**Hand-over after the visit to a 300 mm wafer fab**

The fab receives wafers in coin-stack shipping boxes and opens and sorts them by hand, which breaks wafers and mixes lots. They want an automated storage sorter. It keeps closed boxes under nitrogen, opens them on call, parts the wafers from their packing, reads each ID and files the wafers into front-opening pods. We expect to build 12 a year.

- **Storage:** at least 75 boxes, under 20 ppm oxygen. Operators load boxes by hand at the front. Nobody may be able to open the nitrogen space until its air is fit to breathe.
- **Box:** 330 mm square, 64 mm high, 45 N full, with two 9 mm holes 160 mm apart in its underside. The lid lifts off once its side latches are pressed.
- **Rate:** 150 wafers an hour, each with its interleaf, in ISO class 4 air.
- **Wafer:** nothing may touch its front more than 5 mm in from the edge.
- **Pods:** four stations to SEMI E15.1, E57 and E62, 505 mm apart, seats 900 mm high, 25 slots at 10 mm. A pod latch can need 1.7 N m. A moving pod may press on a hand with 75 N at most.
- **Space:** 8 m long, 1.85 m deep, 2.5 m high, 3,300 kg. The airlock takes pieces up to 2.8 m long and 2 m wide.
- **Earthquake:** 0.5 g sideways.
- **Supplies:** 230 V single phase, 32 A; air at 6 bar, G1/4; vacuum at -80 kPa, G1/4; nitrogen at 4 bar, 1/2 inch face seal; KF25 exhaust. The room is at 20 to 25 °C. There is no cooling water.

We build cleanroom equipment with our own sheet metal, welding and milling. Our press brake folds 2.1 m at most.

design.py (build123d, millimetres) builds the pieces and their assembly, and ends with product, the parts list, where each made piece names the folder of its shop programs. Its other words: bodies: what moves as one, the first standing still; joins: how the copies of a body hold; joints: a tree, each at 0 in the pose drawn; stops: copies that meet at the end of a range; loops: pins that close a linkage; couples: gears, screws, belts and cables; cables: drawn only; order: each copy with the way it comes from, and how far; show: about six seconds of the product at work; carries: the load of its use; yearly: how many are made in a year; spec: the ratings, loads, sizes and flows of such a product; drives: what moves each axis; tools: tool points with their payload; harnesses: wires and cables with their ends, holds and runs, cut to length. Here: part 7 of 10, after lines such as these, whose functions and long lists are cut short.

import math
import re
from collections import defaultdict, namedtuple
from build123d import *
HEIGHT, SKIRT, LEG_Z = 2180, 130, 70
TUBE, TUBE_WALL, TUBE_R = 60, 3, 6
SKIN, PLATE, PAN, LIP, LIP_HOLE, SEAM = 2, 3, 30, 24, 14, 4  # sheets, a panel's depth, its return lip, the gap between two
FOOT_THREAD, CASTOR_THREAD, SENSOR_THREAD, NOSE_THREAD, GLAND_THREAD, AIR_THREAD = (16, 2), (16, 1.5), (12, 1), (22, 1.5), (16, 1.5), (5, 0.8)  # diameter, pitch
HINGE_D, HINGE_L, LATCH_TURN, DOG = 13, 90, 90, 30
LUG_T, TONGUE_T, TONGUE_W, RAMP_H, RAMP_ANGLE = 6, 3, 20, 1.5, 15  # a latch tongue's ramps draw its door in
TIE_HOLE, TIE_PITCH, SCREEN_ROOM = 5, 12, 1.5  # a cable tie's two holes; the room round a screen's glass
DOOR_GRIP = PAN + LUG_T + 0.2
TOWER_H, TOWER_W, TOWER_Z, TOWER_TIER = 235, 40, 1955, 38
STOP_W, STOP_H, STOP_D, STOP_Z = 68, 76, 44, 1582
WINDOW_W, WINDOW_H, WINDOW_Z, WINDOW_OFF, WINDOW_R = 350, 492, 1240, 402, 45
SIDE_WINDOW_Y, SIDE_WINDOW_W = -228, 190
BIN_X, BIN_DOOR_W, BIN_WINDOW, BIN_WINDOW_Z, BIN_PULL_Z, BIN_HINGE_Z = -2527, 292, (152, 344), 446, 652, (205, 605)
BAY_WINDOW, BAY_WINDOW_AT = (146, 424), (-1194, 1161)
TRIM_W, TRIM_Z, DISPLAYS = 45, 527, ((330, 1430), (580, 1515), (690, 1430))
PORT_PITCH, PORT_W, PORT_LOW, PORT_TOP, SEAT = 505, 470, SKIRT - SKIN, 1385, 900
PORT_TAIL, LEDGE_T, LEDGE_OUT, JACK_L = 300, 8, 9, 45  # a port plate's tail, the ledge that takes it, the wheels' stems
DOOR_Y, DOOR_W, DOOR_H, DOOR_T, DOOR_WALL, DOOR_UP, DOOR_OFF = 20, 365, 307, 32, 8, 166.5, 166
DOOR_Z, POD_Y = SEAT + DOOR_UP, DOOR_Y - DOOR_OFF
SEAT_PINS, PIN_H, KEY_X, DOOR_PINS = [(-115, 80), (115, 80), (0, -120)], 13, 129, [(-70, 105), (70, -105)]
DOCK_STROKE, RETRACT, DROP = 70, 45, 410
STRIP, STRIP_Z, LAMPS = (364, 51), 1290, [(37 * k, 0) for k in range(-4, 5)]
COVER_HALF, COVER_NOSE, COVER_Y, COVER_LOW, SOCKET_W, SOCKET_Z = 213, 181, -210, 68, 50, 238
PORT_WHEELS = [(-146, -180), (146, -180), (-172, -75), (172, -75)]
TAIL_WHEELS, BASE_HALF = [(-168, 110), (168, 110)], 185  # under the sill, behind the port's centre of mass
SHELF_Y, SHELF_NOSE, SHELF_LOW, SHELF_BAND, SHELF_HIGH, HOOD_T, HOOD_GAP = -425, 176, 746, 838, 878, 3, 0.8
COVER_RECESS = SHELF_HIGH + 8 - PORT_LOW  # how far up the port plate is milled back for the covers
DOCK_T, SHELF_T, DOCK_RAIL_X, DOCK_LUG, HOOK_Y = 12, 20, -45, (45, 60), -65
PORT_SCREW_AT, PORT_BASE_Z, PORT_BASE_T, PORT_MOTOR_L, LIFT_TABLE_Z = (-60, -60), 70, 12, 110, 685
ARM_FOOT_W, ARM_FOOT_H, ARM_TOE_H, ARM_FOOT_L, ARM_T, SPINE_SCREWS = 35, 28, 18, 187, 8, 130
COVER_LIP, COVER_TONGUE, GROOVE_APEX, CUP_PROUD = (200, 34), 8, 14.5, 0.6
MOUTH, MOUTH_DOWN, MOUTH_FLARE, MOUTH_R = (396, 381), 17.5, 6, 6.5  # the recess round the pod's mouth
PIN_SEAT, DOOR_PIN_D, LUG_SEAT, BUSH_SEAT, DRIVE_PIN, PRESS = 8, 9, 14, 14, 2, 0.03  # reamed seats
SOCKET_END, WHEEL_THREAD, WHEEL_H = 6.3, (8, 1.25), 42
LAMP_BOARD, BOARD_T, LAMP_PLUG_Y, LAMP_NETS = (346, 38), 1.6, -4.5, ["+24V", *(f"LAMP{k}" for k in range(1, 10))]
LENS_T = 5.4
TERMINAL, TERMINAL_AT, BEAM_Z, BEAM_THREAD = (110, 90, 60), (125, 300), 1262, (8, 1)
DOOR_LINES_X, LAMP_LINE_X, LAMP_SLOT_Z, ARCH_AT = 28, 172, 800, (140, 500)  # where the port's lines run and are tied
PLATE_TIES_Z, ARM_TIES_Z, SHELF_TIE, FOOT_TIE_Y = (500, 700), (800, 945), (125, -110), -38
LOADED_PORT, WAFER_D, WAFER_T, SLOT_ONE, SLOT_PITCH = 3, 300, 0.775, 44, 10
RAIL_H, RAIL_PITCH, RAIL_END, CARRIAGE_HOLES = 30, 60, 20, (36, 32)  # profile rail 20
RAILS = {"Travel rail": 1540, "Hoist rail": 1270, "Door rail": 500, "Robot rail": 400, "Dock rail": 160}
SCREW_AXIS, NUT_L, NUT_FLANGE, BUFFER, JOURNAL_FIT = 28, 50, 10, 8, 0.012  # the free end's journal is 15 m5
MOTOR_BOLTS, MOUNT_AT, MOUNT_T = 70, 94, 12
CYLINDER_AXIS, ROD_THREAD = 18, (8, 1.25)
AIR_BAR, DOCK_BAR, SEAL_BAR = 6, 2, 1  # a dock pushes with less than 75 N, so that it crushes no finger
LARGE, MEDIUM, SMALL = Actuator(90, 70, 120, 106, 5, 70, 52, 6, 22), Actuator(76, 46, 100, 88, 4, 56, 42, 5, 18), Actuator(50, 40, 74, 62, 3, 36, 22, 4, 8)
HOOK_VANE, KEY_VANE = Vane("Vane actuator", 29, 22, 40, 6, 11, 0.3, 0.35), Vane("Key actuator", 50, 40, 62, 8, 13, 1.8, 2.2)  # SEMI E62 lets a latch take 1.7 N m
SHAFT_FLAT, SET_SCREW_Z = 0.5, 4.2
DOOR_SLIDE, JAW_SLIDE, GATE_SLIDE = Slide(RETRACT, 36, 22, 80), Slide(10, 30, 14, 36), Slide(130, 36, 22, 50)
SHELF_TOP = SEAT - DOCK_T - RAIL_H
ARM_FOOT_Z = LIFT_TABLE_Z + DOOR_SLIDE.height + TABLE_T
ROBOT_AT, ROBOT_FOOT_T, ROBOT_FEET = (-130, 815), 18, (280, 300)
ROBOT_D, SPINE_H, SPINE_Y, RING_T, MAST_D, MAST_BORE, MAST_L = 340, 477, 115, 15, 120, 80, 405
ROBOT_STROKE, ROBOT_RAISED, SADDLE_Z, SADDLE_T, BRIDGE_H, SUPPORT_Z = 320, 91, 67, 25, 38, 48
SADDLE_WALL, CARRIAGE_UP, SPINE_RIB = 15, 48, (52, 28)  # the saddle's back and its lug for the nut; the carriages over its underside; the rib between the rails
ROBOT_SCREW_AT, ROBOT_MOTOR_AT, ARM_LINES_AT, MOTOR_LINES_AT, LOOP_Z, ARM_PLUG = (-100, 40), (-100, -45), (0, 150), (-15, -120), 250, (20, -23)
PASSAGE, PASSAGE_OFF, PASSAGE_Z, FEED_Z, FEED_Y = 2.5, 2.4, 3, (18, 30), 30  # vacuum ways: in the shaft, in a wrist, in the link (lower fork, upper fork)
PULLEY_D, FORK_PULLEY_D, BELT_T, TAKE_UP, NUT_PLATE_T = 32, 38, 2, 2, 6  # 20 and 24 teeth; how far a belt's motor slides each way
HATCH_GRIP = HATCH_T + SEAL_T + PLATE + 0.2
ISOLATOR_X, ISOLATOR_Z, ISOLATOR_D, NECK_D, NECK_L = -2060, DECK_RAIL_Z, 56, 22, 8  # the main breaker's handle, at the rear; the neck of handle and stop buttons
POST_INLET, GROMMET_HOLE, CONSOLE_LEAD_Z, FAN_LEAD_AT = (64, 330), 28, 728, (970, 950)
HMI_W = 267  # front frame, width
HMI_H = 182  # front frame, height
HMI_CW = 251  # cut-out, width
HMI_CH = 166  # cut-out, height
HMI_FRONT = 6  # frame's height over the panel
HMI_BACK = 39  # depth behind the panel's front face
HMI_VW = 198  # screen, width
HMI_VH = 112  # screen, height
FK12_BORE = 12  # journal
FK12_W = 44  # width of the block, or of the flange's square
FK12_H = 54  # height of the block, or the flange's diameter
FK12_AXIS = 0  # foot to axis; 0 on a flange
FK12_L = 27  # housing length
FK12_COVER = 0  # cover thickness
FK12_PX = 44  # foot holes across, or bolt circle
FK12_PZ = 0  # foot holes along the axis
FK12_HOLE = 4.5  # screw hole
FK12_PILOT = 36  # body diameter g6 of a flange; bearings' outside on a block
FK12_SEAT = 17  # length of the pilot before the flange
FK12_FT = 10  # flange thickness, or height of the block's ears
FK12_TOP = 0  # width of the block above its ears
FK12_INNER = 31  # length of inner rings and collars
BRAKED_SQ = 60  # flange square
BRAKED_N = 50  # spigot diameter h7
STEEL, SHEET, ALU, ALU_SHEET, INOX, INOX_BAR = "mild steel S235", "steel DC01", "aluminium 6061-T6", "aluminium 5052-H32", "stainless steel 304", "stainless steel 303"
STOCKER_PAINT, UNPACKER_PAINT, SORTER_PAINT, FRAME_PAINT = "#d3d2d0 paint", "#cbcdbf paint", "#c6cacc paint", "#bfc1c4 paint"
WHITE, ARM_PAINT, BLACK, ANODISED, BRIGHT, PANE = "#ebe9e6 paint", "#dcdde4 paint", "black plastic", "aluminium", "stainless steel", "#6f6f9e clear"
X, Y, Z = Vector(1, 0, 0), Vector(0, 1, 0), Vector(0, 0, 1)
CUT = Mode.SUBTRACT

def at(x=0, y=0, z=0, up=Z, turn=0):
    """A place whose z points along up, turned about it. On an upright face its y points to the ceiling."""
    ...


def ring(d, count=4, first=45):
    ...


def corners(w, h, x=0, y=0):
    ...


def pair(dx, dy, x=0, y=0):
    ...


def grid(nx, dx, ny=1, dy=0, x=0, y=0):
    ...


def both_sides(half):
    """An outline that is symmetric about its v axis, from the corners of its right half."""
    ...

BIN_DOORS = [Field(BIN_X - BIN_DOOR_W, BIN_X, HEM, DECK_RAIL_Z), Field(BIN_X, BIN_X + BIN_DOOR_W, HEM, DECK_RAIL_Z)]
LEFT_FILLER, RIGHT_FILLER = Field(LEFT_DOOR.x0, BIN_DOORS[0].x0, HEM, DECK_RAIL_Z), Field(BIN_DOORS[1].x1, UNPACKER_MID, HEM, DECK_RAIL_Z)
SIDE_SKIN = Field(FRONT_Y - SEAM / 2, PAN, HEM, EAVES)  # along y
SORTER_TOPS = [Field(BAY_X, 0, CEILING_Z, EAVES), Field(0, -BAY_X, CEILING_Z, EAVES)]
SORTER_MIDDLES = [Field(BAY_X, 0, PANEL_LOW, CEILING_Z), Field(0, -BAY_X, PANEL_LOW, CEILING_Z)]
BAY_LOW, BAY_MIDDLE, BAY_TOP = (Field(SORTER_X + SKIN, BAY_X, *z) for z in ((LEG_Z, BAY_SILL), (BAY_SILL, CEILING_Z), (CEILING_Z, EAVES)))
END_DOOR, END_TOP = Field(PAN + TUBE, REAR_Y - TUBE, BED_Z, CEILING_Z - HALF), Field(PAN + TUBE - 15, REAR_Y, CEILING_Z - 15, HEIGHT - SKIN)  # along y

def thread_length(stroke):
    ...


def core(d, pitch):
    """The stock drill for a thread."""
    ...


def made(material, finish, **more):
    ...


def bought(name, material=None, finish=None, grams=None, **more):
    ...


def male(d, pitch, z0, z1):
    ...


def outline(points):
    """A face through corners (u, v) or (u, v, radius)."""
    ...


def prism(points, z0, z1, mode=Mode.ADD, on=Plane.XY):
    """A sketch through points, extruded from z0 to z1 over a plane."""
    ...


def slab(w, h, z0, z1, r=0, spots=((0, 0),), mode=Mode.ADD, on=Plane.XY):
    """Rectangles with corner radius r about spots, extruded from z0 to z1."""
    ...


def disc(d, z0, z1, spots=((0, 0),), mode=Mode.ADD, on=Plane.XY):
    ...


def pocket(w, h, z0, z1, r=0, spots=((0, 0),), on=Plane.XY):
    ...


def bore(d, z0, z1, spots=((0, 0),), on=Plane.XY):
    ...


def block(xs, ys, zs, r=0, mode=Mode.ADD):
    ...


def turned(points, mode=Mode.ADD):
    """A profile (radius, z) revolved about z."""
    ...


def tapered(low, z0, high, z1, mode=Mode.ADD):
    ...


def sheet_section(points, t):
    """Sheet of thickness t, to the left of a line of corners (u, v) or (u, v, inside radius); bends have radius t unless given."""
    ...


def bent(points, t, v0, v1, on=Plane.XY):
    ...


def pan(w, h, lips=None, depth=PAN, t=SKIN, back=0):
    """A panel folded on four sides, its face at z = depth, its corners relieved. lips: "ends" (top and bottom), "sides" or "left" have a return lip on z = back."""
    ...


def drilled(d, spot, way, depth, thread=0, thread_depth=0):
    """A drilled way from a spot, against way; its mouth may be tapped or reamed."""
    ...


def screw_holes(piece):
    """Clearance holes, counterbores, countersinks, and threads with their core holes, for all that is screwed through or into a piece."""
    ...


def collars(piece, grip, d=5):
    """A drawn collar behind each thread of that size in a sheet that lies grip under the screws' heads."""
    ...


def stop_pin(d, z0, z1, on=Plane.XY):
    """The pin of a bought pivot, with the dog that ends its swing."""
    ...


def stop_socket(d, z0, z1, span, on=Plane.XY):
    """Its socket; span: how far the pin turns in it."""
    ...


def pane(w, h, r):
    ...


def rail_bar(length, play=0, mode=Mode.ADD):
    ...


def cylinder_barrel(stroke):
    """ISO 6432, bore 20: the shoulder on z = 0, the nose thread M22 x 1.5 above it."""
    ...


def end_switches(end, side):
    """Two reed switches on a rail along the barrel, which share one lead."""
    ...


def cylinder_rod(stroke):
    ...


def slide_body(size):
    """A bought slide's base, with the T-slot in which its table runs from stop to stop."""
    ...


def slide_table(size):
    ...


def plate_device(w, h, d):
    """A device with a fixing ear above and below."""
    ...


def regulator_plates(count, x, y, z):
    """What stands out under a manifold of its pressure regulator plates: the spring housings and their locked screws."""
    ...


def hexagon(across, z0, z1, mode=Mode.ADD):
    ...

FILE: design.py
@made(SHEET, SORTER_PAINT)
def make_side_skin():
    with BuildPart() as piece:
        slab(*SIDE_SKIN.size, 0, SKIN, 1)
        pocket(SIDE_WINDOW_W, WINDOW_H, 0, SKIN, 25, [SIDE_SKIN.own(SIDE_WINDOW_Y, WINDOW_Z)])
    return piece.part


@made("PC ESD", PANE)
def make_side_pane():
    with BuildPart() as piece:
        pane(SIDE_WINDOW_W, WINDOW_H, 25)
    return piece.part


@made(SHEET, FRAME_PAINT)
def make_left_filler():
    with BuildPart() as piece:
        pan(*LEFT_FILLER.size)
    return piece.part


@made(SHEET, FRAME_PAINT)
def make_right_filler():
    with BuildPart() as piece:
        pan(*RIGHT_FILLER.size)
        screw_holes("Right filler")
    return piece.part


@made(SHEET, FRAME_PAINT)
def make_bin_door():
    with BuildPart() as piece:
        field = BIN_DOORS[0]
        pan(*field.size)
        pocket(*BIN_WINDOW, PAN - SKIN, PAN, 15, [(0, BIN_WINDOW_Z - field.z)])
        pocket(180, 18, PAN - SKIN, PAN, 4, [(0, BIN_PULL_Z - field.z)])
    return piece.part


@made("PC ESD", "#23281f plastic")
def make_bin_pane():
    with BuildPart() as piece:
        pane(*BIN_WINDOW, 15)
    return piece.part


@bought("recessed pull 190 x 26, clip-in", "ABS", BLACK, 35)
def make_door_pull():
    with BuildPart() as piece:
        slab(190, 26, 0, 3, 8)
        slab(180, 18, -18, 0, 4)
        pocket(174, 13, -16, 3, 3)
    return piece.part


@bought("panel push button 22 mm, 24 V, with its clip-on collar", "PA6", BLACK, 30)
def make_release_button():
    with BuildPart() as piece:
        turned([(0, -26), (11, -26), (11, 0), (15, 0), (15, 10, 2), (11, 10), (11, 13), (0, 13)])
    return piece.part


@made(SHEET, SORTER_PAINT)
def make_sorter_top_panel():
    with BuildPart() as piece:
        pan(*SORTER_TOPS[0].size, "ends")
        collars("Sorter top panel", TUBE_WALL)
        screw_holes("Sorter top panel")
    return piece.part


@made(SHEET, SORTER_PAINT)
def make_sorter_middle_panel():
    with BuildPart() as piece:
        pan(*SORTER_MIDDLES[0].size, "ends")
        collars("Sorter middle panel", TUBE_WALL)
        screw_holes("Sorter middle panel")
    return piece.part


@made(SHEET, SORTER_PAINT)
def make_bay_top_panel():
    with BuildPart() as piece:
        pan(*BAY_TOP.size, "ends")
    return piece.part


@made(SHEET, SORTER_PAINT)
def make_bay_window_panel():
    with BuildPart() as piece:
        pan(*BAY_MIDDLE.size, "sides")
        pocket(*BAY_WINDOW, PAN - SKIN, PAN, 15, [BAY_MIDDLE.own(*BAY_WINDOW_AT)])
    return piece.part


@made(SHEET, "#77716c paint")
def make_bay_low_panel():
    with BuildPart() as piece:
        pan(*BAY_LOW.size, "sides")
        collars("Bay low panel", TUBE_WALL)
        screw_holes("Bay low panel")
    return piece.part


@made("PC ESD", PANE)
def make_bay_pane():
    with BuildPart() as piece:
        pane(*BAY_WINDOW, 15)
    return piece.part


@made("aluminium 6063-T6", "black paint")
def make_corner_trim():
    with BuildPart() as piece:
        slab(TRIM_W, PAN, 0, HEIGHT - TRIM_Z, 2, [(0, -PAN / 2)])
        pocket(TRIM_W - 2 * SKIN, PAN - 2 * SKIN, 0, HEIGHT - TRIM_Z, 0, [(0, -PAN / 2)])
        screw_holes("Corner trim")
    return piece.part


@made(SHEET, ARM_PAINT)
def make_end_top_skin():
    with BuildPart() as piece:
        slab(*END_TOP.size, 0, SKIN, 3)
    return piece.part


@made(SHEET, ARM_PAINT)
def make_end_door():
    with BuildPart() as piece:
        pan(*END_DOOR.size, "left")  # the lip carries the guard lock's pin
        screw_holes("End door")
    return piece.part


@bought("digital display 30 mm for a remote pressure sensor, clip-in, 24 V", "PBT", BLACK, 40)
def make_pressure_display():
    with BuildPart() as piece:
        disc(22, -24, 0)
        slab(30, 30, 0, 5, 3)
        pocket(22, 12, 4, 5, 1, [(0, 4)])
    return piece.part


@bought("weld-on barrel hinge 13 x 90 with captive pin", "steel", "dark grey paint", 70)
def make_hinge_pin_half():
    """z along the barrel; the wall lies toward +y."""
    with BuildPart() as piece:
        disc(HINGE_D, -HINGE_L / 2, 0)
        block((-16, -2.5), (HINGE_D / 2 - 4, HINGE_D / 2), (-HINGE_L / 2, -1))
        disc(7, 0, 30)
        disc(10, 26, 30)
    return piece.part


@bought("weld-on barrel hinge 13 x 90 with captive pin", "steel", "dark grey paint", 50)
def make_hinge_socket_half():
    with BuildPart() as piece:
        disc(HINGE_D, 0, HINGE_L / 2)
        block((2.5, 16), (HINGE_D / 2 - 4, HINGE_D / 2), (1, HINGE_L / 2))
        bore(7.1, 0, 31)
        bore(10.2, 25.95, 31)
    return piece.part


def latch_housing(grip):
    turned([(0, 6), (14, 6, 2), (14, 0), (10, 0), (10, 0.1 - grip), (0, 0.1 - grip)])
    stop_socket(12, -6, grip, (-LATCH_TURN, 0), Plane(at(up=-Z)))


def latch_spindle(grip):
    stop_pin(12, -6, grip, Plane(at(up=-Z)))
    slab(8, 8, -grip - TONGUE_T, -grip)


def latch_lever(grip):
    latch_spindle(grip)
    disc(20, 6, 32)
    prism([(0, -8), (68, -6, 5), (68, 6, 5), (0, 8)], 22, 32)


@bought("lockable quarter-turn lever latch, grip 36, clip-in", "zinc", "black paint", 110)
def make_door_latch():
    with BuildPart() as piece:
        slab(30, 80, 0, 6, 14, [(0, 24)])
        disc(20, 6, 14, [(0, 44)])
        pocket(2, 9, 8, 14, 0, [(0, 44)])  # the key's slot
        latch_housing(DOOR_GRIP)
    return piece.part


@bought("lockable quarter-turn lever latch, grip 36, clip-in", "zinc", "chrome", 110)
def make_door_latch_lever():
    with BuildPart() as piece:
        latch_lever(DOOR_GRIP)
        screw_holes("Door latch lever")
    return piece.part


@bought("quarter-turn latch with slotted insert, grip 36, clip-in", "zinc", "black paint", 50)
def make_key_latch():
    with BuildPart() as piece:
        latch_housing(DOOR_GRIP)
    return piece.part


@bought("quarter-turn latch with slotted insert, grip 36, clip-in", "zinc", "black paint", 40)
def make_key_latch_lever():
    with BuildPart() as piece:
        latch_spindle(DOOR_GRIP)
        disc(20, 6, 10)
        pocket(20, 2, 7.5, 10)
        screw_holes("Key latch lever")
    return piece.part


@bought("quarter-turn lever latch, sealed, grip 15", "zinc", "chrome", 35, threads=[male(20, 1.5, -15, 0)])
def make_hatch_latch():
    with BuildPart() as piece:
        latch_housing(HATCH_GRIP)
    return piece.part


@bought("quarter-turn lever latch, sealed, grip 15", "zinc", "black paint", 95)
def make_hatch_latch_lever():
    with BuildPart() as piece:
        latch_lever(HATCH_GRIP)
        screw_holes("Hatch latch lever")
    return piece.part


@made(INOX, BRIGHT)
def make_latch_tongue():
    with BuildPart() as piece:
        edge, run = TONGUE_W / 2, RAMP_H / math.tan(math.radians(RAMP_ANGLE))
        slab(46, TONGUE_W, 0, TONGUE_T, 6, [(13, 0)])
        pocket(8.1, 8.1, 0, TONGUE_T)
        for side in (-1, 1):
            prism([(side * (edge - run), 0), (side * (edge + run), 0), (side * (edge + run), 2 * RAMP_H)], -TONGUE_W, 2 * TONGUE_W, CUT, Plane.YZ)
    return piece.part


@bought("safety proximity switch M12 x 1 with a holding magnet of 20 N, 24 V, 2 NC", "stainless steel", BRIGHT, 33, threads=[male(*SENSOR_THREAD, -40, 0)])
def make_door_switch():
    """A bin door shuts against its magnet"""
    with BuildPart() as piece:
        disc(12, -40, 0)
    return piece.part


@bought("emergency stop button 22 mm with shroud and clip-on collar, 2 NC, 24 V", "PC", "#f0a018 plastic", 110)
def make_stop_guard():
    with BuildPart() as piece:
        slab(STOP_W, STOP_H, 0, STOP_D, 5)
        disc(NECK_D, -NECK_L, 0)
        bore(48, 20, STOP_D)
        pocket(STOP_W, 30, 24, STOP_D - 4)
        screw_holes("Stop guard")
    return piece.part


@bought("emergency stop button 22 mm with shroud and clip-on collar, 2 NC, 24 V", "PA6", "#a81410 plastic", 30)
def make_stop_button():
    with BuildPart() as piece:
        turned([(0, 20), (11, 20), (11, 26), (20, 26), (20, 42, 6), (0, 42)])
    return piece.part


@bought("wall signal tower, 5 tiers, LED 24 V 5 W", "ABS", "#8d9096 plastic", 265)
def make_signal_tower():
    with BuildPart() as piece:
        slab(TOWER_W, TOWER_H, 0, 14, 3)
        slab(TOWER_W, (TOWER_H - 5 * TOWER_TIER) / 2, 14, 42, 3, pair(0, (TOWER_H + 5 * TOWER_TIER) / 2))
        tower_lens(3, -TOWER_TIER)
        screw_holes("Signal tower")
    return piece.part


def tower_lens(tiers=1, y=0):
    slab(TOWER_W - 8, tiers * TOWER_TIER - 2, 14, 30, 0, [(0, y)])
    for v, _ in grid(tiers, TOWER_TIER, x=-y):
        prism(both_sides([(TOWER_W / 2, 14), (TOWER_W / 2, 42, 16)]), v + 1 - TOWER_TIER / 2, v + TOWER_TIER / 2 - 1, on=Plane.XZ)


@bought("wall signal tower, 5 tiers, LED 24 V 5 W", "PC", "#dd9088 plastic", 15)
def make_red_lens():
    with BuildPart() as piece:
        tower_lens()
    return piece.part


@bought("wall signal tower, 5 tiers, LED 24 V 5 W", "PC", "#f5c060 plastic", 15)
def make_amber_lens():
    with BuildPart() as piece:
        tower_lens()
    return piece.part


@bought("touch panel 9 inch with IP65 rim gasket, cut-out 251 x 166, 24 V", "ABS", BLACK, 1011)
def make_touch_panel():
    with BuildPart() as housing:
        Box(HMI_W, HMI_H, HMI_FRONT, align=(Align.CENTER, Align.CENTER, Align.MIN))
        fillet(housing.edges().filter_by(Axis.Z), 4)
        Box(HMI_CW - 1, HMI_CH - 1, HMI_BACK, align=(Align.CENTER, Align.CENTER, Align.MAX))
        with Locations((0, 0, HMI_FRONT)):
            Box(HMI_VW + 2 * SCREEN_ROOM, HMI_VH + 2 * SCREEN_ROOM, 1.5, align=(Align.CENTER, Align.CENTER, Align.MAX), mode=Mode.SUBTRACT)
        with Locations((0, -HMI_CH / 2, -HMI_BACK * 0.6)):
            with GridLocations(HMI_CW / 6, 1, 4, 1):
                Box(16, 16, 10, mode=Mode.SUBTRACT)  # sockets
    return housing.part


@bought("touch panel 9 inch with IP65 rim gasket, cut-out 251 x 166, 24 V", "glass", "#8c8c8e plastic", 89)
def make_touch_panel_screen():
    with BuildPart() as screen:
        with Locations((0, 0, HMI_FRONT - 1.5)):
            Box(HMI_VW, HMI_VH, 1.2, align=(Align.CENTER, Align.CENTER, Align.MIN))
    return screen.part


@bought("clip frame that holds a 9 inch touch panel from behind", "PA6", BLACK, 110)
def make_screen_clip():
    with BuildPart() as piece:
        slab(HMI_CW + 18, HMI_CH + 18, -12, 0, 4)
        pocket(HMI_CW - 1, HMI_CH - 1, -12, 0)
    return piece.part


@bought("fixed bar code reader, 24 V 4 W", "ABS", BLACK, 210)
def make_code_reader():
    with BuildPart() as piece:
        slab(58, 130, 0, 40, 6)
        pocket(42, 26, 37, 40, 3, [(0, 10)])
        screw_holes("Code reader")
    return piece.part


# ---------------------------------------------------------------- load port
def port_mouth(flare):
    """The recess round the pod's mouth, on the port plate."""
    return [(u, v, MOUTH_R + flare) for u, v in corners(MOUTH[0] + 2 * flare, MOUTH[1] + 2 * flare, 0, DOOR_Z - PORT_LOW - MOUTH_DOWN)]


def tie_holes(z0, z1, spots, across=(TIE_PITCH, 0)):
    """Pairs of holes for cable ties."""
    bore(TIE_HOLE, z0, z1, [hole for spot in spots for hole in pair(*across, *spot)])


@made(ALU, WHITE)
def make_port_plate():
    """Its back on z = 0, its shoulders on y = 0. The front is milled back round the pod's mouth and behind the covers."""
    with BuildPart() as piece:
        thin, middle, lamps, slot = PAN - DOOR_Y, [(0, DOOR_Z - PORT_LOW)], [(0, STRIP_Z - PORT_LOW)], ARM_FOOT_Z - PORT_LOW
        tail = [(PORT_TAIL / 2, PORT_BASE_Z - PORT_LOW, 5), (PORT_TAIL / 2, 8, 6.5), (PORT_TAIL / 2 + 14, 8, 6.5), (PORT_TAIL / 2 + 14, 0)]  # relieved for the ledge's corners
        prism(both_sides([*tail, (PORT_W / 2, 0, 3), (PORT_W / 2, PORT_TOP - PORT_LOW, 3)]), 0, PAN)
        block((-COVER_HALF - 2, COVER_HALF + 2), (PORT_BASE_Z - PORT_LOW - 10, COVER_RECESS), (thin, PAN), 6.5, CUT)
        tapered(port_mouth(0), thin, port_mouth(MOUTH_FLARE), PAN, CUT)
        pocket(DOOR_W + 6, DOOR_H + 6, 0, thin, 8, middle)
        left, right, low, high = -ARM_FOOT_W / 2 - 7, DOOR_LINES_X + 12, slot - DROP, slot + ARM_FOOT_H
        prism([(u, v, 6.5) for u, v in ((left, high), (left, low), (right - 24, low), (right - 24, low - 60), (right, low - 60), (right, high))], 0, thin, CUT)  # for the arm's foot and its lines
        pocket(STRIP[0] + 0.4, STRIP[1] + 0.4, PAN - 3, PAN, 3.2, lamps)
        pocket(LAMP_BOARD[0] + 1.2, LAMP_BOARD[1] + 1.2, PAN - 10, PAN, 3.5, lamps)
        pocket(320, 34, PAN - 22, PAN, 6.5, lamps)
        pocket(44, 18, 0, PAN, 6.5, lamps)
        pocket(84, 28, 0, thin, 6.5, [(TERMINAL_AT[0], TERMINAL_AT[1] - PORT_LOW)])  # the terminal's supply side
        pocket(14, 70, 0, thin, 6.5, [(LAMP_LINE_X, LAMP_SLOT_Z - PORT_LOW)])
        tie_holes(0, thin, [(ARCH_AT[0], ARCH_AT[1] - PORT_LOW), *((LAMP_LINE_X, z - PORT_LOW) for z in PLATE_TIES_Z)])
        drilled(core(*BEAM_THREAD), (0, BEAM_Z - PORT_LOW, 0), -Z, 13, BEAM_THREAD[0], 11)
        screw_holes("Port plate")
    return piece.part


@bought("side-looking laser sensor M8 x 1 for wafers that stand out of the pod, PNP 24 V", "stainless steel", BLACK, 15, threads=[male(*BEAM_THREAD, -9, 0)])
def make_protrusion_sensor():
    """Looks down across the mouth"""
    with BuildPart() as piece:
        disc(BEAM_THREAD[0], -9, 0)
        slab(12, 12, 0, 14, 2)
        bore(5, 5.5, 6, [(0, 7)], Plane.XZ)
    return piece.part


PORT_TERMINAL = f"valve terminal with field bus: four 5/2 valves, vacuum valve and switch, closed-loop stepper drive 3 A, 16 in, 10 out, 24 V, with a supply pin of their own for drive and valves; regulator plate under the dock's valve, locked at {DOCK_BAR} bar"


@bought(PORT_TERMINAL, "aluminium", "dark grey plastic", 780)
def make_port_terminal():
    with BuildPart() as piece:
        w, h, d = TERMINAL
        plate_device(w, h, d - 22)
        slab(10, h - 8, d - 22, d, 1, grid(5, 11, x=24))
        slab(44, h - 8, d - 22, d, 2, [(-30, 0)])
        regulator_plates(1, 24, -h / 2, 22)
        screw_holes("Port terminal")
    return piece.part


@made("FR4", "green plastic")
def make_lamp_board():
    with BuildPart() as piece:
        slab(*LAMP_BOARD, 0, BOARD_T, 2)
    return piece.part


@made("acrylic", BLACK)
def make_lamp_strip():
    with BuildPart() as piece:
        slab(*STRIP, 0, 3, 3)
        bore(17, 0, 3, LAMPS)
    return piece.part


@made("acrylic", "#d8d8ee plastic")
def make_lamp_lens():
    """The ribs between the lamps hold the board on its ledge in the port plate."""
    with BuildPart() as piece:
        slab(320, 24, -LENS_T, 0, 3)
        pocket(30, 24, -LENS_T, -2, 0, LAMPS)
        disc(16.7, 0, 3, LAMPS)
    return piece.part


@bought("profile rail 20, 500 long", "bearing steel", "ground steel", 1105)
def make_door_rail():
    with BuildPart() as piece:
        rail_bar(RAILS["Door rail"])
        screw_holes("Door rail")
    return piece.part


@bought("profile rail 20, 160 long", "bearing steel", "ground steel", 355)
def make_dock_rail():
    with BuildPart() as piece:
        rail_bar(RAILS["Dock rail"])
        screw_holes("Dock rail")
    return piece.part


@bought("profile rail carriage 20, standard, 17.8 kN", "bearing steel", "ground steel", 300)
def make_rail_carriage():
    with BuildPart() as piece:
        slab(50.5, 44, 4.6, RAIL_H)
        slab(77.5, 42.6, 4.6, RAIL_H - 1.3)
        rail_bar(78, 0.05, CUT)
        screw_holes("Rail carriage")
    return piece.part


@bought("profile rail carriage 20, short, 10.3 kN", "bearing steel", "ground steel", 190)
def make_short_carriage():
    with BuildPart() as piece:
        slab(29, 44, 4.6, RAIL_H)
        slab(50, 42.6, 4.6, RAIL_H - 1.3)
        rail_bar(51, 0.05, CUT)
        screw_holes("Short carriage")
    return piece.part


@made(ALU, ANODISED)
def make_lift_block():
    """An angle on the door rail's carriage, with the ball nut and the retract slide"""
    with BuildPart() as piece:
        prism([(-25, 0), (-25, -122, 3), (77, -122, 3), (77, 0, 3)], -12, 0)
        block((-25, 25), (-11, 0), (0, 58))
        bore(22, -12, 0, [(0, PORT_SCREW_AT[1] - DOOR_Y + RAIL_H)])
        screw_holes("Lift block")
    return piece.part


@bought("guided air slide cylinder 16 x 45, long table, two end switches, 120 N at 6 bar", "aluminium", ANODISED, 330)
def make_door_slide():
    with BuildPart() as piece:
        slide_body(DOOR_SLIDE)
        screw_holes("Door slide")
    return piece.part


@bought("guided air slide cylinder 16 x 45, long table, two end switches, 120 N at 6 bar", "stainless steel", BRIGHT, 160)
def make_door_slide_table():
    with BuildPart() as piece:
        slide_table(DOOR_SLIDE)
        screw_holes("Door slide table")
    return piece.part


@made(ALU, ANODISED)
def make_door_arm_foot():
    """Reaches through the plate's slot, whose ends stop the lift, and rises as a spine to the door's middle"""
    with BuildPart() as piece:
        back, top, step = ARM_T + ARM_FOOT_H, DOOR_Z - ARM_FOOT_Z + 15, DOOR_SLIDE.table + 5 - ARM_FOOT_L
        toe = [(step, ARM_FOOT_H), (step, ARM_TOE_H, 8.5), (-ARM_FOOT_L, ARM_TOE_H)]
        prism([(-ARM_FOOT_L, 0), (back, 0, 10), (back, top), (ARM_T, top), (ARM_T, ARM_FOOT_H, 8.5), *toe], -ARM_FOOT_W / 2, ARM_FOOT_W / 2, on=Plane.YZ)
        bore(TIE_HOLE, -ARM_FOOT_W / 2, ARM_FOOT_W / 2, pair(TIE_PITCH, 0, FOOT_TIE_Y - DOOR_Y - DOOR_T, ARM_FOOT_H / 2), Plane.YZ)
        screw_holes("Door arm foot")
    return piece.part


@bought("ball screw stepper motor NEMA 23 with brake and absolute encoder, 1.2 N m, 24 V, 12 x 10", "steel", "black paint", 1400)
def make_door_motor():
    with BuildPart() as piece:
        slab(57, 57, 0, PORT_MOTOR_L, 4)
        turned([(0, 40), (15.1, 40), (15.1, 95), (6.05, 95), (6.05, PORT_MOTOR_L), (0, PORT_MOTOR_L)], CUT)
        screw_holes("Door motor")
    return piece.part


@bought("ball screw stepper motor NEMA 23 with brake and absolute encoder, 1.2 N m, 24 V, 12 x 10", "bearing steel", "bright steel", 780)
def make_door_motor_screw():
    with BuildPart() as piece:
        end = SHELF_TOP - SHELF_T - PORT_BASE_Z - PORT_BASE_T
        turned([(0, 40.1), (15, 40.1), (15, 94.9), (6, 94.9), (6, end - 4), (5, end - 4), (5, end + 10), (0, end + 10)])
    return piece.part


@bought("ball screw stepper motor NEMA 23 with brake and absolute encoder, 1.2 N m, 24 V, 12 x 10", "bearing steel", "grey steel", 110)
def make_door_motor_nut():
    with BuildPart() as piece:
        slab(26, 42, 0, 8, 10)
        disc(21.9, 8, 36)
        bore(12.1, 0, 36)
        screw_holes("Door motor nut")
    return piece.part


@bought("polymer plain bush 10 x 14 x 10", "PEEK", "beige plastic", 1)
def make_screw_bush():
    with BuildPart() as piece:
        turned([(5.03, 0), (7, 0), (7, 10), (5.03, 10)])
    return piece.part


@made(ALU, ANODISED)
def make_wheel_base():
    """Two prongs pass the port plate's tail and carry the tail wheels"""
    with BuildPart() as piece:
        prong, end = PORT_TAIL / 2 + 1, TAIL_WHEELS[0][1] - DOOR_Y + 18
        relief = [(prong, -9, 8.5), (prong - 18, -9, 8.5), (prong - 18, 0)]
        prism(both_sides([(164, -218, 20), (BASE_HALF, -105, 40), (BASE_HALF, end, 12), (prong, end, 12), *relief]), 0, PORT_BASE_T)
        bore(WHEEL_THREAD[0], 0, PORT_BASE_T, [(u, v - DOOR_Y) for u, v in PORT_WHEELS + TAIL_WHEELS])
        screw_holes("Wheel base")
    return piece.part


@bought("stem castor 30, M8 x 45, 40 kg", "steel and PA6", BLACK, 73, threads=[male(*WHEEL_THREAD, 0, JACK_L)])
def make_port_wheel():
    """Screwed down to the floor to roll a port onto its ledge, and up again once it is bolted. The two under the sill stay down."""
    with BuildPart() as piece:
        disc(WHEEL_THREAD[0], 0, JACK_L)
        hexagon(4, JACK_L - 5, JACK_L, CUT)
        disc(24, -12, 0)
        prism([(-10, -12), (14, -12), (22, -34, 4), (8, -34, 4)], -10, 10, on=Plane.XZ)
        disc(26, -7, 7, [(15, 13 - WHEEL_H)], on=Plane.XZ)
    return piece.part


@made(ALU, ANODISED)
def make_shelf_plate():
    with BuildPart() as piece:
        prism(both_sides([(105, -385, 20), (150, -220, 60), (150, 0)]), 0, SHELF_T)
        pocket(22, DOCK_STROKE + 30, 0, SHELF_T, 8.5, [(DOCK_LUG[0], DOCK_LUG[1] - DOOR_OFF - DOCK_STROKE / 2)])
        pocket(32, DOCK_STROKE - HOOK_Y + 28, 0, SHELF_T, 10, [(0, HOOK_Y / 2 - DOOR_OFF - DOCK_STROKE / 2)])
        tie_holes(0, SHELF_T, [(SHELF_TIE[0], SHELF_TIE[1] - DOOR_Y)])
        drilled(BUSH_SEAT - 0.5, (PORT_SCREW_AT[0], PORT_SCREW_AT[1] - DOOR_Y, 0), -Z, 13, BUSH_SEAT, 10.5)
        screw_holes("Shelf plate")
    return piece.part


@made(ALU, WHITE)
def make_dock_plate():
    """Its top is the pod's seat plane; pins to SEMI E57."""
    with BuildPart() as piece:
        prism(both_sides([(95, -148, 30), (142, -40, 60), (142, 108, 15)]), -DOCK_T, 0)
        bore(PIN_SEAT, -DOCK_T, 0, SEAT_PINS)
        pocket(13, 26, -DOCK_T, 0, 4.5, [(0, HOOK_Y)])  # passes the hook's head
        bore(LUG_SEAT, -DOCK_T, 0, [DOCK_LUG])
        screw_holes("Dock plate")
    return piece.part


@made("stainless steel 420", BRIGHT)
def make_seat_pin():
    """SEMI E57: 12 across, 13 high, its end rounded to bear at 45 degrees in a groove whose apex is 14.5 high."""
    with BuildPart() as piece:
        shank = (PIN_SEAT + PRESS) / 2
        turned([(0, -11), (3.5, -11), (shank, -10), (shank, -1.5), (3.7, -1.5), (3.7, 0), (6, 0), (6, GROOVE_APEX - 6, 10), (GROOVE_APEX - PIN_H, PIN_H, 2), (0, PIN_H)])
    return piece.part


@made(ALU, ANODISED)
def make_dock_lug():
    with BuildPart() as piece:
        drop, spigot = RAIL_H + SHELF_T + CYLINDER_AXIS, LUG_SEAT / 2 + PRESS
        turned([(0, -drop - 10), (8, -drop - 10), (9, -drop - 9), (9, 0), (spigot, 0), (spigot, DOCK_T - 1.5), (LUG_SEAT / 2 - 0.4, DOCK_T - 0.5), (0, DOCK_T - 0.5)])
        bore(ROD_THREAD[0], -10, 10, [(0, -drop)], Plane.XZ)
    return piece.part


@bought("round air cylinder 20 x 70, direct mount, magnetic piston, two end switches, 188 N at 6 bar", "aluminium", ANODISED, 195)
def make_dock_cylinder():
    with BuildPart() as piece:
        cylinder_barrel(DOCK_STROKE)
        block((-23, 23), (-CYLINDER_AXIS, 14), (0, 12))
        bore(8.2, 0, 12)
        end_switches(-60 - DOCK_STROKE, X)
        screw_holes("Dock cylinder")
    return piece.part


@bought("round air cylinder 20 x 70, direct mount, magnetic piston, two end switches, 188 N at 6 bar", "stainless steel", "chrome", 75, threads=[male(8, 1.25, 24, 44)])
def make_dock_cylinder_rod():
    with BuildPart() as piece:
        cylinder_rod(DOCK_STROKE)
    return piece.part


def vane_case(v):
    slab(v.body + 1, v.screws + 10, -4, 0, (v.body - 1) / 2)
    disc(v.body, -v.length, -4)
    turned([(0, 0), (v.shaft / 2 + 0.05, 0), (v.shaft / 2 + 0.05, -6), (9, -6), (9, 4 - v.length), (0, 4 - v.length)], CUT)
    screw_holes(v.piece)


def vane_shaft(v):
    r = v.shaft / 2 - 0.01  # f7
    turned([(0, 6), (r, 6), (r, -6.05), (8.9, -6.05), (8.9, 4.05 - v.length), (0, 4.05 - v.length)])
    disc(DRIVE_PIN, 0.2 - v.hub / 2, v.hub / 2 - 0.2, [(0, 1.5)], on=Plane.YZ)
    block((-r, r), (v.shaft / 2 - SHAFT_FLAT, r), (2.5, 6), mode=CUT)


HOOK_ACTUATOR = "vane rotary air actuator 10, 90 degrees, two end switches, shaft with cross pin and flat, 0.35 N m at 6 bar"
KEY_ACTUATOR = "vane rotary air actuator 30, 90 degrees, two end switches, shaft with cross pin and flat, 2.2 N m at 6 bar"


@bought(HOOK_ACTUATOR, "aluminium", ANODISED, 45)
def make_vane_actuator():
    with BuildPart() as piece:
        vane_case(HOOK_VANE)
    return piece.part


@bought(HOOK_ACTUATOR, "stainless steel", BRIGHT, 12)
def make_vane_actuator_shaft():
    with BuildPart() as piece:
        vane_shaft(HOOK_VANE)
    return piece.part


@bought(KEY_ACTUATOR, "aluminium", ANODISED, 190)
def make_key_actuator():
    with BuildPart() as piece:
        vane_case(KEY_VANE)
    return piece.part


@bought(KEY_ACTUATOR, "stainless steel", BRIGHT, 45)
def make_key_actuator_shaft():
    with BuildPart() as piece:
        vane_shaft(KEY_VANE)
    return piece.part


def shaft_socket(v, piece):
    """Takes a vane actuator's shaft, with a slot for its cross pin and a thread for the set screw."""
    bore(v.shaft, 0.5, SOCKET_END)
    pocket(v.hub + 2, DRIVE_PIN + 0.05, 0.5, 2.7)
    screw_holes(piece)


@made(INOX_BAR, BRIGHT)
def make_pod_hook():
    """Turns over the lips of the pod's hold-down recess."""
    with BuildPart() as piece:
        disc(HOOK_VANE.hub, 0.5, DOCK_T - 0.2)
        disc(10, DOCK_T - 0.2, DOCK_T + 6)
        slab(24, 10, DOCK_T + 6, DOCK_T + 9, 3)
        shaft_socket(HOOK_VANE, "Pod hook")
    return piece.part


@made("stainless steel 17-4PH", "dark grey steel")
def make_latch_key():
    """SEMI E62: stem 5, head 13 x 4."""
    with BuildPart() as piece:
        turned([(0, 0.5), (KEY_VANE.hub / 2, 0.5), (KEY_VANE.hub / 2, DOOR_WALL - 0.2), (2.5, DOOR_WALL - 0.2), (2.5, DOOR_WALL + 6), (0, DOOR_WALL + 6)])
        slab(13, 5, DOOR_WALL + 6, DOOR_WALL + 10, 2)
        shaft_socket(KEY_VANE, "Latch key")
    return piece.part


@bought("capacitive seating sensor M12 x 1, PNP 24 V", "stainless steel", BLACK, 20, threads=[male(*SENSOR_THREAD, -26, 0)])
def make_proximity_sensor():
    with BuildPart() as piece:
        disc(12, -26, 0)
    return piece.part


@made(ALU, "#c2bfc2 paint")
def make_port_door():
    """SEMI E62; its face on z = 0. The upper pin stands on the left."""
    with BuildPart() as piece:
        slab(DOOR_W, DOOR_H, -DOOR_T, 0, 6)
        pocket(DOOR_W - 28, DOOR_H - 20, -DOOR_T, -DOOR_WALL, 12)
        bore(KEY_VANE.hub + 1, -DOOR_WALL, 0, pair(2 * KEY_X, 0))
        bore(DOOR_PIN_D, -DOOR_WALL, 0, DOOR_PINS)
        pocket(16, 24, -DOOR_T, 14 - DOOR_T, 0, [(DOOR_LINES_X, -DOOR_H / 2)])  # the lines' way in
        bore(38, -3, 0, DOOR_PINS)
        screw_holes("Port door")
    return piece.part

@made(INOX_BAR, BRIGHT)
def make_door_pin():
    """SEMI E62: 9 across, 11 proud. Pressed in from behind; the cup's vacuum comes in at the side of its head."""
    with BuildPart() as piece:
        r, back = DOOR_PIN_D / 2, -DOOR_WALL - 14
        turned([(0, back), (7.5, back), (8, back + 0.5), (8, -DOOR_WALL), (r + PRESS / 2, -DOOR_WALL), (r + PRESS / 2, -3), (r, -2.5), (r, 11, 3), (0, 11)])
        drilled(PASSAGE, (0, 0, 11), Z, 11 + DOOR_WALL + 7)
        drilled(1.5, (r, 0, -0.6), X, r)  # into the cup
        drilled(core(*AIR_THREAD), (8, 0, -DOOR_WALL - 7), X, 9, AIR_THREAD[0], 6)
    return piece.part


@bought("ring suction cup 36, bore 9", "silicone", "grey rubber", 4)
def make_door_cup():
    """Its lip stands proud of the door, and the pod's door presses it flush."""
    with BuildPart() as piece:
        turned([(4.35, -3), (12, -3), (18, -0.8), (18, CUP_PROUD), (16.5, CUP_PROUD), (11, -1.5), (4.35, -1.5)])
    return piece.part


@made(ALU, ANODISED)
def make_door_arm():
    """Closes the door's back; its neck lies on the foot's spine and carries the lines"""
    with BuildPart() as piece:
        low, w, h = ARM_TIES_Z[0] - 20 - DOOR_Z, DOOR_W / 2, DOOR_H / 2
        prism(both_sides([(40, low, 5), (60, -h, 10), (w, -h, 6), (w, h, 6), (20, h, 10), (20, h + 32, 10)]), 0, ARM_T)
        pocket(14, 40, 0, ARM_T, 6.5, [(0, h - 70)])
        bore(KEY_VANE.body + 2, 0, ARM_T, pair(2 * KEY_X, 0))
        tie_holes(0, ARM_T, [(DOOR_LINES_X, z - DOOR_Z) for z in ARM_TIES_Z])
        screw_holes("Door arm")
    return piece.part


@bought("reflective laser wafer mapping sensor M12 x 1, 24 V", "stainless steel", BLACK, 35, threads=[male(*SENSOR_THREAD, -45, 0)])
def make_mapping_sensor():
    with BuildPart() as piece:
        disc(12, -45, 0)
    return piece.part


@made(SHEET, "#e2dbd6 paint")
def make_port_cover():
    """Comes off to the front: its lip is screwed under the wheel base, and its tongue stands behind the shelf tray."""
    with BuildPart() as piece:
        nose, top, (wide, deep) = COVER_Y - DOOR_Y, SHELF_LOW - COVER_LOW - 1, COVER_LIP
        bent(both_sides([(COVER_HALF - 26, 0), (COVER_HALF, 0), (COVER_NOSE, nose, 38)])[::-1], SKIN, 2 * SKIN + 0.5, top)
        bent([(nose, top + COVER_TONGUE), (nose, 0), (nose + deep, 0)], SKIN, -wide / 2, wide / 2, Plane.YZ)
        pocket(SOCKET_W - 6, SOCKET_W - 6, -nose - SKIN, -nose, 0, [(0, SOCKET_Z - COVER_LOW)], Plane.XZ)
        screw_holes("Port cover")
    return piece.part


@bought("service socket with flap, 50 x 50, clip-in", "PA6", BLACK, 30)
def make_port_socket():
    with BuildPart() as piece:
        slab(SOCKET_W, SOCKET_W, 0, 3, 2)
        slab(SOCKET_W - 6, SOCKET_W - 6, -20, 0, 1)
    return piece.part


def shelf_plan(inset, back=0):
    """The shelf cover seen from above, drawn in by inset."""
    return both_sides([(SHELF_NOSE - inset * 0.82, SHELF_Y - DOOR_Y + inset, 75 - inset), (COVER_HALF - inset, inset * 0.1 - 260, 300 - inset), (COVER_HALF - inset, back)])


def shelf_opening(grown):
    return both_sides([(71 + grown, -335 - grown, 10 + grown), (71 + grown, 0)])


def hood_wall(plan, section):
    """Sheet of a section (outward, height), swept round a plan that is open at its back."""
    rim = Wire([edge for edge in outline(plan).edges() if edge.center().Y < -1])
    sweep(Plane.XZ * outline(sheet_section([(max(u for u, *_ in plan) + out, *rest) for out, *rest in section], HOOD_T)), rim)


@made("ABS", WHITE)
def make_shelf_cover():
    """Thermoformed: a band, a shoulder, a sloping crown, and a well that is routed open over the dock's rail."""
    with BuildPart() as piece:
        band, top, well, opening = SHELF_BAND - SHELF_LOW, SHELF_HIGH - SHELF_LOW, SHELF_TOP + HOOD_T - SHELF_LOW, shelf_opening(0)
        prism(shelf_plan(38), top - HOOD_T, top)
        prism(shelf_opening(37), top - HOOD_T, top, CUT)
        hood_wall(shelf_plan(0), [(0.05, -1), (-5, band, 5), (-16, band + 8, 5), (-30, top, 5), (-40, top)])
        hood_wall(opening, [(39, top), (26, top, 4), (25, well, 4), (0, well)])
        pocket(2 * PORT_W, 2 * PORT_W, -HOOD_T, 0)
        pocket(PORT_W, 2 * HOOD_GAP, 0, top + 1)  # trimmed clear of the port plate
        screw_holes("Shelf cover")
    return piece.part


@made("ABS", WHITE)
def make_shelf_tray():
    """Closes the overhang from below"""
    with BuildPart() as piece:
        prism(shelf_plan(HOOD_T + 0.2), 0, HOOD_T)
        block((-COVER_HALF, COVER_HALF), (COVER_Y - DOOR_Y + 10, 0), (0, HOOD_T), mode=CUT)
        pocket(COVER_LIP[0] + 20, 20.6, 0, HOOD_T, 8.5, [(0, COVER_Y - DOOR_Y + 10)])  # for the port cover's tongue
    return piece.part


def pod_plan(inset, front=DOOR_OFF):
    return both_sides([(88 - inset / 2, inset - 172, 30), (172 - inset, inset / 2 - 85, 50), (172 - inset, front)])


@bought("300 mm front-opening pod, 25 slots", "PC ESD", "#0b0b0d plastic", 3000, prop=True)
def make_pod_shell():
    """SEMI E47.1; the origin on the wafers' axis in the seat plane."""
    with BuildPart() as piece:
        prism(pod_plan(0, DOOR_OFF - 2), 22, 316)
        fillet(piece.faces().sort_by(Axis.Z)[-1].edges().filter_by_position(Axis.Y, -200, 150), 14)
        slab(390, 324, 1 - DOOR_OFF, 45 - DOOR_OFF, 14, [(0, DOOR_UP - 2)], on=Plane.XZ)
        prism(both_sides([(80, -150, 30), (140, -40, 40), (140, 110, 15)]), 2, 22)
        slab(80, 80, 316, 331, 10)
        slab(142, 142, 331, 338, 12)
        slab(20, 20, -176, 176, 3, [(-105, 75), (5, 285)], on=Plane.YZ)
        prism(pod_plan(4), 28, 306, CUT)
        pocket(DOOR_W + 2, DOOR_H + 2, -DOOR_OFF, 23 - DOOR_OFF, 7, [(0, DOOR_UP)], Plane.XZ)
        slab(36, 2, -60, 60, 0, grid(2, 304, 25, SLOT_PITCH, y=SLOT_ONE - 1 + 12 * SLOT_PITCH), on=Plane.XZ)
        for u, v in SEAT_PINS:
            prism([(-GROOVE_APEX, 0), (GROOVE_APEX, 0), (0, GROOVE_APEX)], -26, 14, CUT, Plane(at(u, v, 0, Vector(u, v).normalized())))
        pocket(12, 26, 2, 5.8, 3, [(0, HOOK_Y)])
        bore(28, 5.8, 12, [(0, HOOK_Y)])
    return piece.part


@bought("300 mm front-opening pod, 25 slots", "PC", "#5f8f7c plastic", 120, prop=True)
def make_pod_handle():
    with BuildPart() as piece:
        prism([(-95, 45, 8), (-55, 45, 8), (-55, 95, 20), (-5, 135, 6), (-5, 50, 6), (25, 50, 6), (70, 215, 60), (70, 305, 10), (-15, 305, 10), (-15, 165, 30), (-95, 115, 30)], -7, 7, on=Plane.YZ)
        prism([(10, 170, 4), (22, 170, 4), (45, 230, 20), (45, 265, 6), (10, 265, 6)], -7, 7, CUT, Plane.YZ)
    return piece.part


@bought("door of a 300 mm front-opening pod", "PC ESD", "#0b0b0d plastic", 1000, prop=True)
def make_pod_door():
    with BuildPart() as piece:
        slab(DOOR_W, DOOR_H, 0, 22, 6)
        bore(9.1, 0, 12, DOOR_PINS)
        pocket(14, 5.3, 0, 5.9, 1, pair(2 * KEY_X, 0))
        bore(16, 5.9, 11, pair(2 * KEY_X, 0))
        bore(WAFER_D + 1, -135, 135, [(0, DOOR_OFF)], Plane.XZ)
    return piece.part


@bought("silicon wafer 300 x 0.775", "silicon", "#4a4f63 plastic", 128, prop=True)
def make_wafer():
    with BuildPart() as piece:
        disc(WAFER_D, 0, WAFER_T)
        prism([(0, 1 - WAFER_D / 2), (-2, -1 - WAFER_D / 2), (2, -1 - WAFER_D / 2)], 0, WAFER_T, CUT)
    return piece.part


# ---------------------------------------------------------------- wafer robot and aligner
@made(ALU, ANODISED)
def make_robot_foot():
    with BuildPart() as piece:
        slab(ROBOT_D + 10, ROBOT_D + 10, 0, ROBOT_FOOT_T, 15)
        bore(24, 0, ROBOT_FOOT_T, [ARM_LINES_AT, MOTOR_LINES_AT])
        screw_holes("Robot foot")
    return piece.part


@made(ALU, ANODISED)
def make_robot_spine():
    """A T section, with a rail on each side of its rib."""
    with BuildPart() as piece:
        block((-85, 85), (0, 20), (0, SPINE_H))
        block((-SPINE_RIB[0] / 2, SPINE_RIB[0] / 2), (-SPINE_RIB[1], 0), (0, SPINE_H))
        bore(TIE_HOLE, -20, 0, [(78, LOOP_Z)], Plane.XZ)  # for a cable tie
        screw_holes("Robot spine")
    return piece.part


@bought("profile rail 20, 400 long", "bearing steel", "ground steel", 885)
def make_robot_rail():
    with BuildPart() as piece:
        rail_bar(RAILS["Robot rail"])
        screw_holes("Robot rail")
    return piece.part


@made(ALU, ANODISED)
def make_robot_saddle():
    with BuildPart() as piece:
        face = SPINE_Y - RAIL_H
        prism([(-62, -62, 50), (62, -62, 50), (75, face - SADDLE_WALL), (75, face), (-75, face), (-128, 66, 15), (-128, 14, 15), (-62, 8, 12)], 0, SADDLE_T)
        block((-130, -75), (0, face), (SADDLE_WALL, SADDLE_T), mode=CUT)
        block((-75, 75), (face - SADDLE_WALL, face), (SADDLE_T, CARRIAGE_UP + 32))
        bore(30, 0, SADDLE_T, [ROBOT_SCREW_AT])
        bore(GLAND_THREAD[0], 0, SADDLE_T)
        screw_holes("Robot saddle")
    return piece.part


@bought("cable gland M16 x 1.5 with a many-hole insert, grips 4 to 10", "PA6", BLACK, 9, threads=[male(*GLAND_THREAD, -8, 0)])
def make_cable_gland():
    with BuildPart() as piece:
        hexagon(19, 0, 3.5)
        turned([(0, -8), (8, -8), (8, 5.5), (10.5, 5.5), (10.5, 25, 4), (0, 25)])
        bore(11, -8, 15)
        bore(8.5, 15, 25)
    return piece.part


@bought("grommet for a 28 hole in 3 mm, bore 24", "rubber", "black rubber", 3)
def make_grommet():
    with BuildPart() as piece:
        r = GROMMET_HOLE / 2
        turned([(r - 2, 2, 1), (r + 2.5, 2, 1), (r + 2.5, 0), (r, 0), (r, -TUBE_WALL), (r + 1, -TUBE_WALL), (r - 0.5, -TUBE_WALL - 2.5), (r - 2, -TUBE_WALL - 2.5, 1)])
    return piece.part


@bought("precision lock nut M12 x 1, 22 x 8", "steel", "blackened steel", 15, threads=[{**male(12, 1, 0, 8), "male": False}])
def make_lock_nut():
    with BuildPart() as piece:
        disc(22, 0, 8)
        pocket(22, 3, 0, 8, 0, pair(0, 22))
        bore(12, 0, 8)
    return piece.part


@made(ALU, ANODISED)
def make_robot_mast():
    with BuildPart() as piece:
        seat = MAST_L - LARGE.length - 2
        turned([(MAST_BORE / 2, 0), (MAST_D / 2, 0), (MAST_D / 2, MAST_L), (LARGE.body / 2, MAST_L), (LARGE.body / 2, seat), (MAST_BORE / 2, seat)])
        screw_holes("Robot mast")
    return piece.part


@bought("ball screw and nut 16 x 10, thread 386 long, 10.8 kN", "bearing steel", "bright steel", 640, threads=[male(12, 1, 20 - SADDLE_Z - SADDLE_WALL + BUFFER, 31 - SADDLE_Z - SADDLE_WALL + BUFFER)])
def make_robot_screw():
    with BuildPart() as piece:
        long, start = thread_length(ROBOT_STROKE), SADDLE_Z + SADDLE_WALL - BUFFER
        turned([(0, 4 - start), (5, 4 - start), (5, 20 - start), (6, 20 - start), (6, SUPPORT_Z + 12 - start), (8, SUPPORT_Z + 12 - start), (8, long), (5, long), (5, SPINE_H + 10 - start), (0, SPINE_H + 10 - start)])
    return piece.part


@bought("ball screw and nut 16 x 10, thread 386 long, 10.8 kN", "bearing steel", "grey steel", 241)
def make_robot_screw_nut():
    with BuildPart() as piece:
        turned([(8.05, 0), (24, 0), (24, NUT_FLANGE), (14, NUT_FLANGE), (14, NUT_L), (8.05, NUT_L)])
        screw_holes("Robot screw nut")
    return piece.part


@bought("polyurethane stop ring 16 x 26 x 8", "rubber PU", "black rubber", 4)
def make_robot_buffer():
    with BuildPart() as piece:
        turned([(7.75, 0), (13, 0), (13, BUFFER), (7.75, BUFFER)])
    return piece.part


@made(ALU, ANODISED)
def make_robot_motor_bridge():
    """Spans the belt; the screw's support stands a step higher than the motor, over its lock nut."""
    with BuildPart() as piece:
        block((-32, 32), (-96, 86), (0, SUPPORT_Z), 4)
        block((-32, 32), (-96, 5), (BRIDGE_H, SUPPORT_Z), mode=CUT)
        block((-32, 32), (-80, 70), (0, BRIDGE_H - 10), mode=CUT)
        bore(FK12_PILOT, 0, SUPPORT_Z, [(0, ROBOT_SCREW_AT[1])])
        for d, spots in ((BRAKED_N + 0.2, [(0, 0)]), (6, ring(MOTOR_BOLTS))):  # slots, along which the motor draws the belt tight
            pocket(d, d + 2 * TAKE_UP, BRIDGE_H - 10, BRIDGE_H, d / 2, [(u, v + ROBOT_MOTOR_AT[1]) for u, v in spots])
        screw_holes("Robot motor bridge")
    return piece.part


@made(INOX, BRIGHT)
def make_motor_nut_plate():
    """Under the bridge; takes the lift motor's screws through their slots."""
    with BuildPart() as piece:
        slab(BRAKED_SQ + 2, BRAKED_SQ + 2, 0, NUT_PLATE_T, 4)
        bore(44, 0, NUT_PLATE_T)
        screw_holes("Motor nut plate")
    return piece.part


@bought("fixed screw support FK12, flange 54, pilot 36", "steel C45", "blackened steel", 130)
def make_flange_support():
    top = (Align.CENTER, Align.CENTER, Align.MAX)
    with BuildPart() as housing:
        if FK12_AXIS:
            with Locations((0, -FK12_AXIS, -2)):
                Box(FK12_W, FK12_FT, FK12_L, align=(Align.CENTER, Align.MIN, Align.MAX))
                Box(FK12_TOP, FK12_H, FK12_L, align=(Align.CENTER, Align.MIN, Align.MAX))
            with Locations((0, 0, -2 - FK12_L)):
                Box(FK12_TOP - 2, min(FK12_TOP - 2, 2 * (FK12_H - FK12_AXIS) - 2), FK12_COVER, align=top)
            with Locations(*[Location((x * FK12_PX / 2, 0, -2 - FK12_L / 2 + z * FK12_PZ / 2), (90, 0, 0)) for x in (-1, 1) for z in (-1, 1)]):
                Cylinder(FK12_HOLE / 2, 3 * FK12_H, mode=Mode.SUBTRACT)
        else:
            with Locations((0, 0, -2 - FK12_SEAT)):
                Cylinder(FK12_H / 2, FK12_FT, align=top)
                Box(FK12_W, FK12_W, FK12_FT, align=top, mode=Mode.INTERSECT)
                with PolarLocations(FK12_PX / 2, 4, 45):
                    Cylinder(FK12_HOLE / 2, 3 * FK12_FT, mode=Mode.SUBTRACT)
            with Locations((0, 0, -2)):
                Cylinder(FK12_PILOT / 2, FK12_SEAT, align=top)
        Cylinder(0.7 * FK12_BORE + 1.55, 4 * FK12_L, mode=Mode.SUBTRACT)
    return housing.part


@bought("fixed screw support FK12, flange 54, pilot 36", "bearing steel", "ground steel", 25)
def make_flange_support_ring():
    with BuildPart() as inner:
        Cylinder(0.7 * FK12_BORE + 1.5, FK12_INNER, align=(Align.CENTER, Align.CENTER, Align.MAX))  # collars and inner rings
        Cylinder(FK12_BORE / 2, 3 * FK12_INNER, mode=Mode.SUBTRACT)
    return inner.part
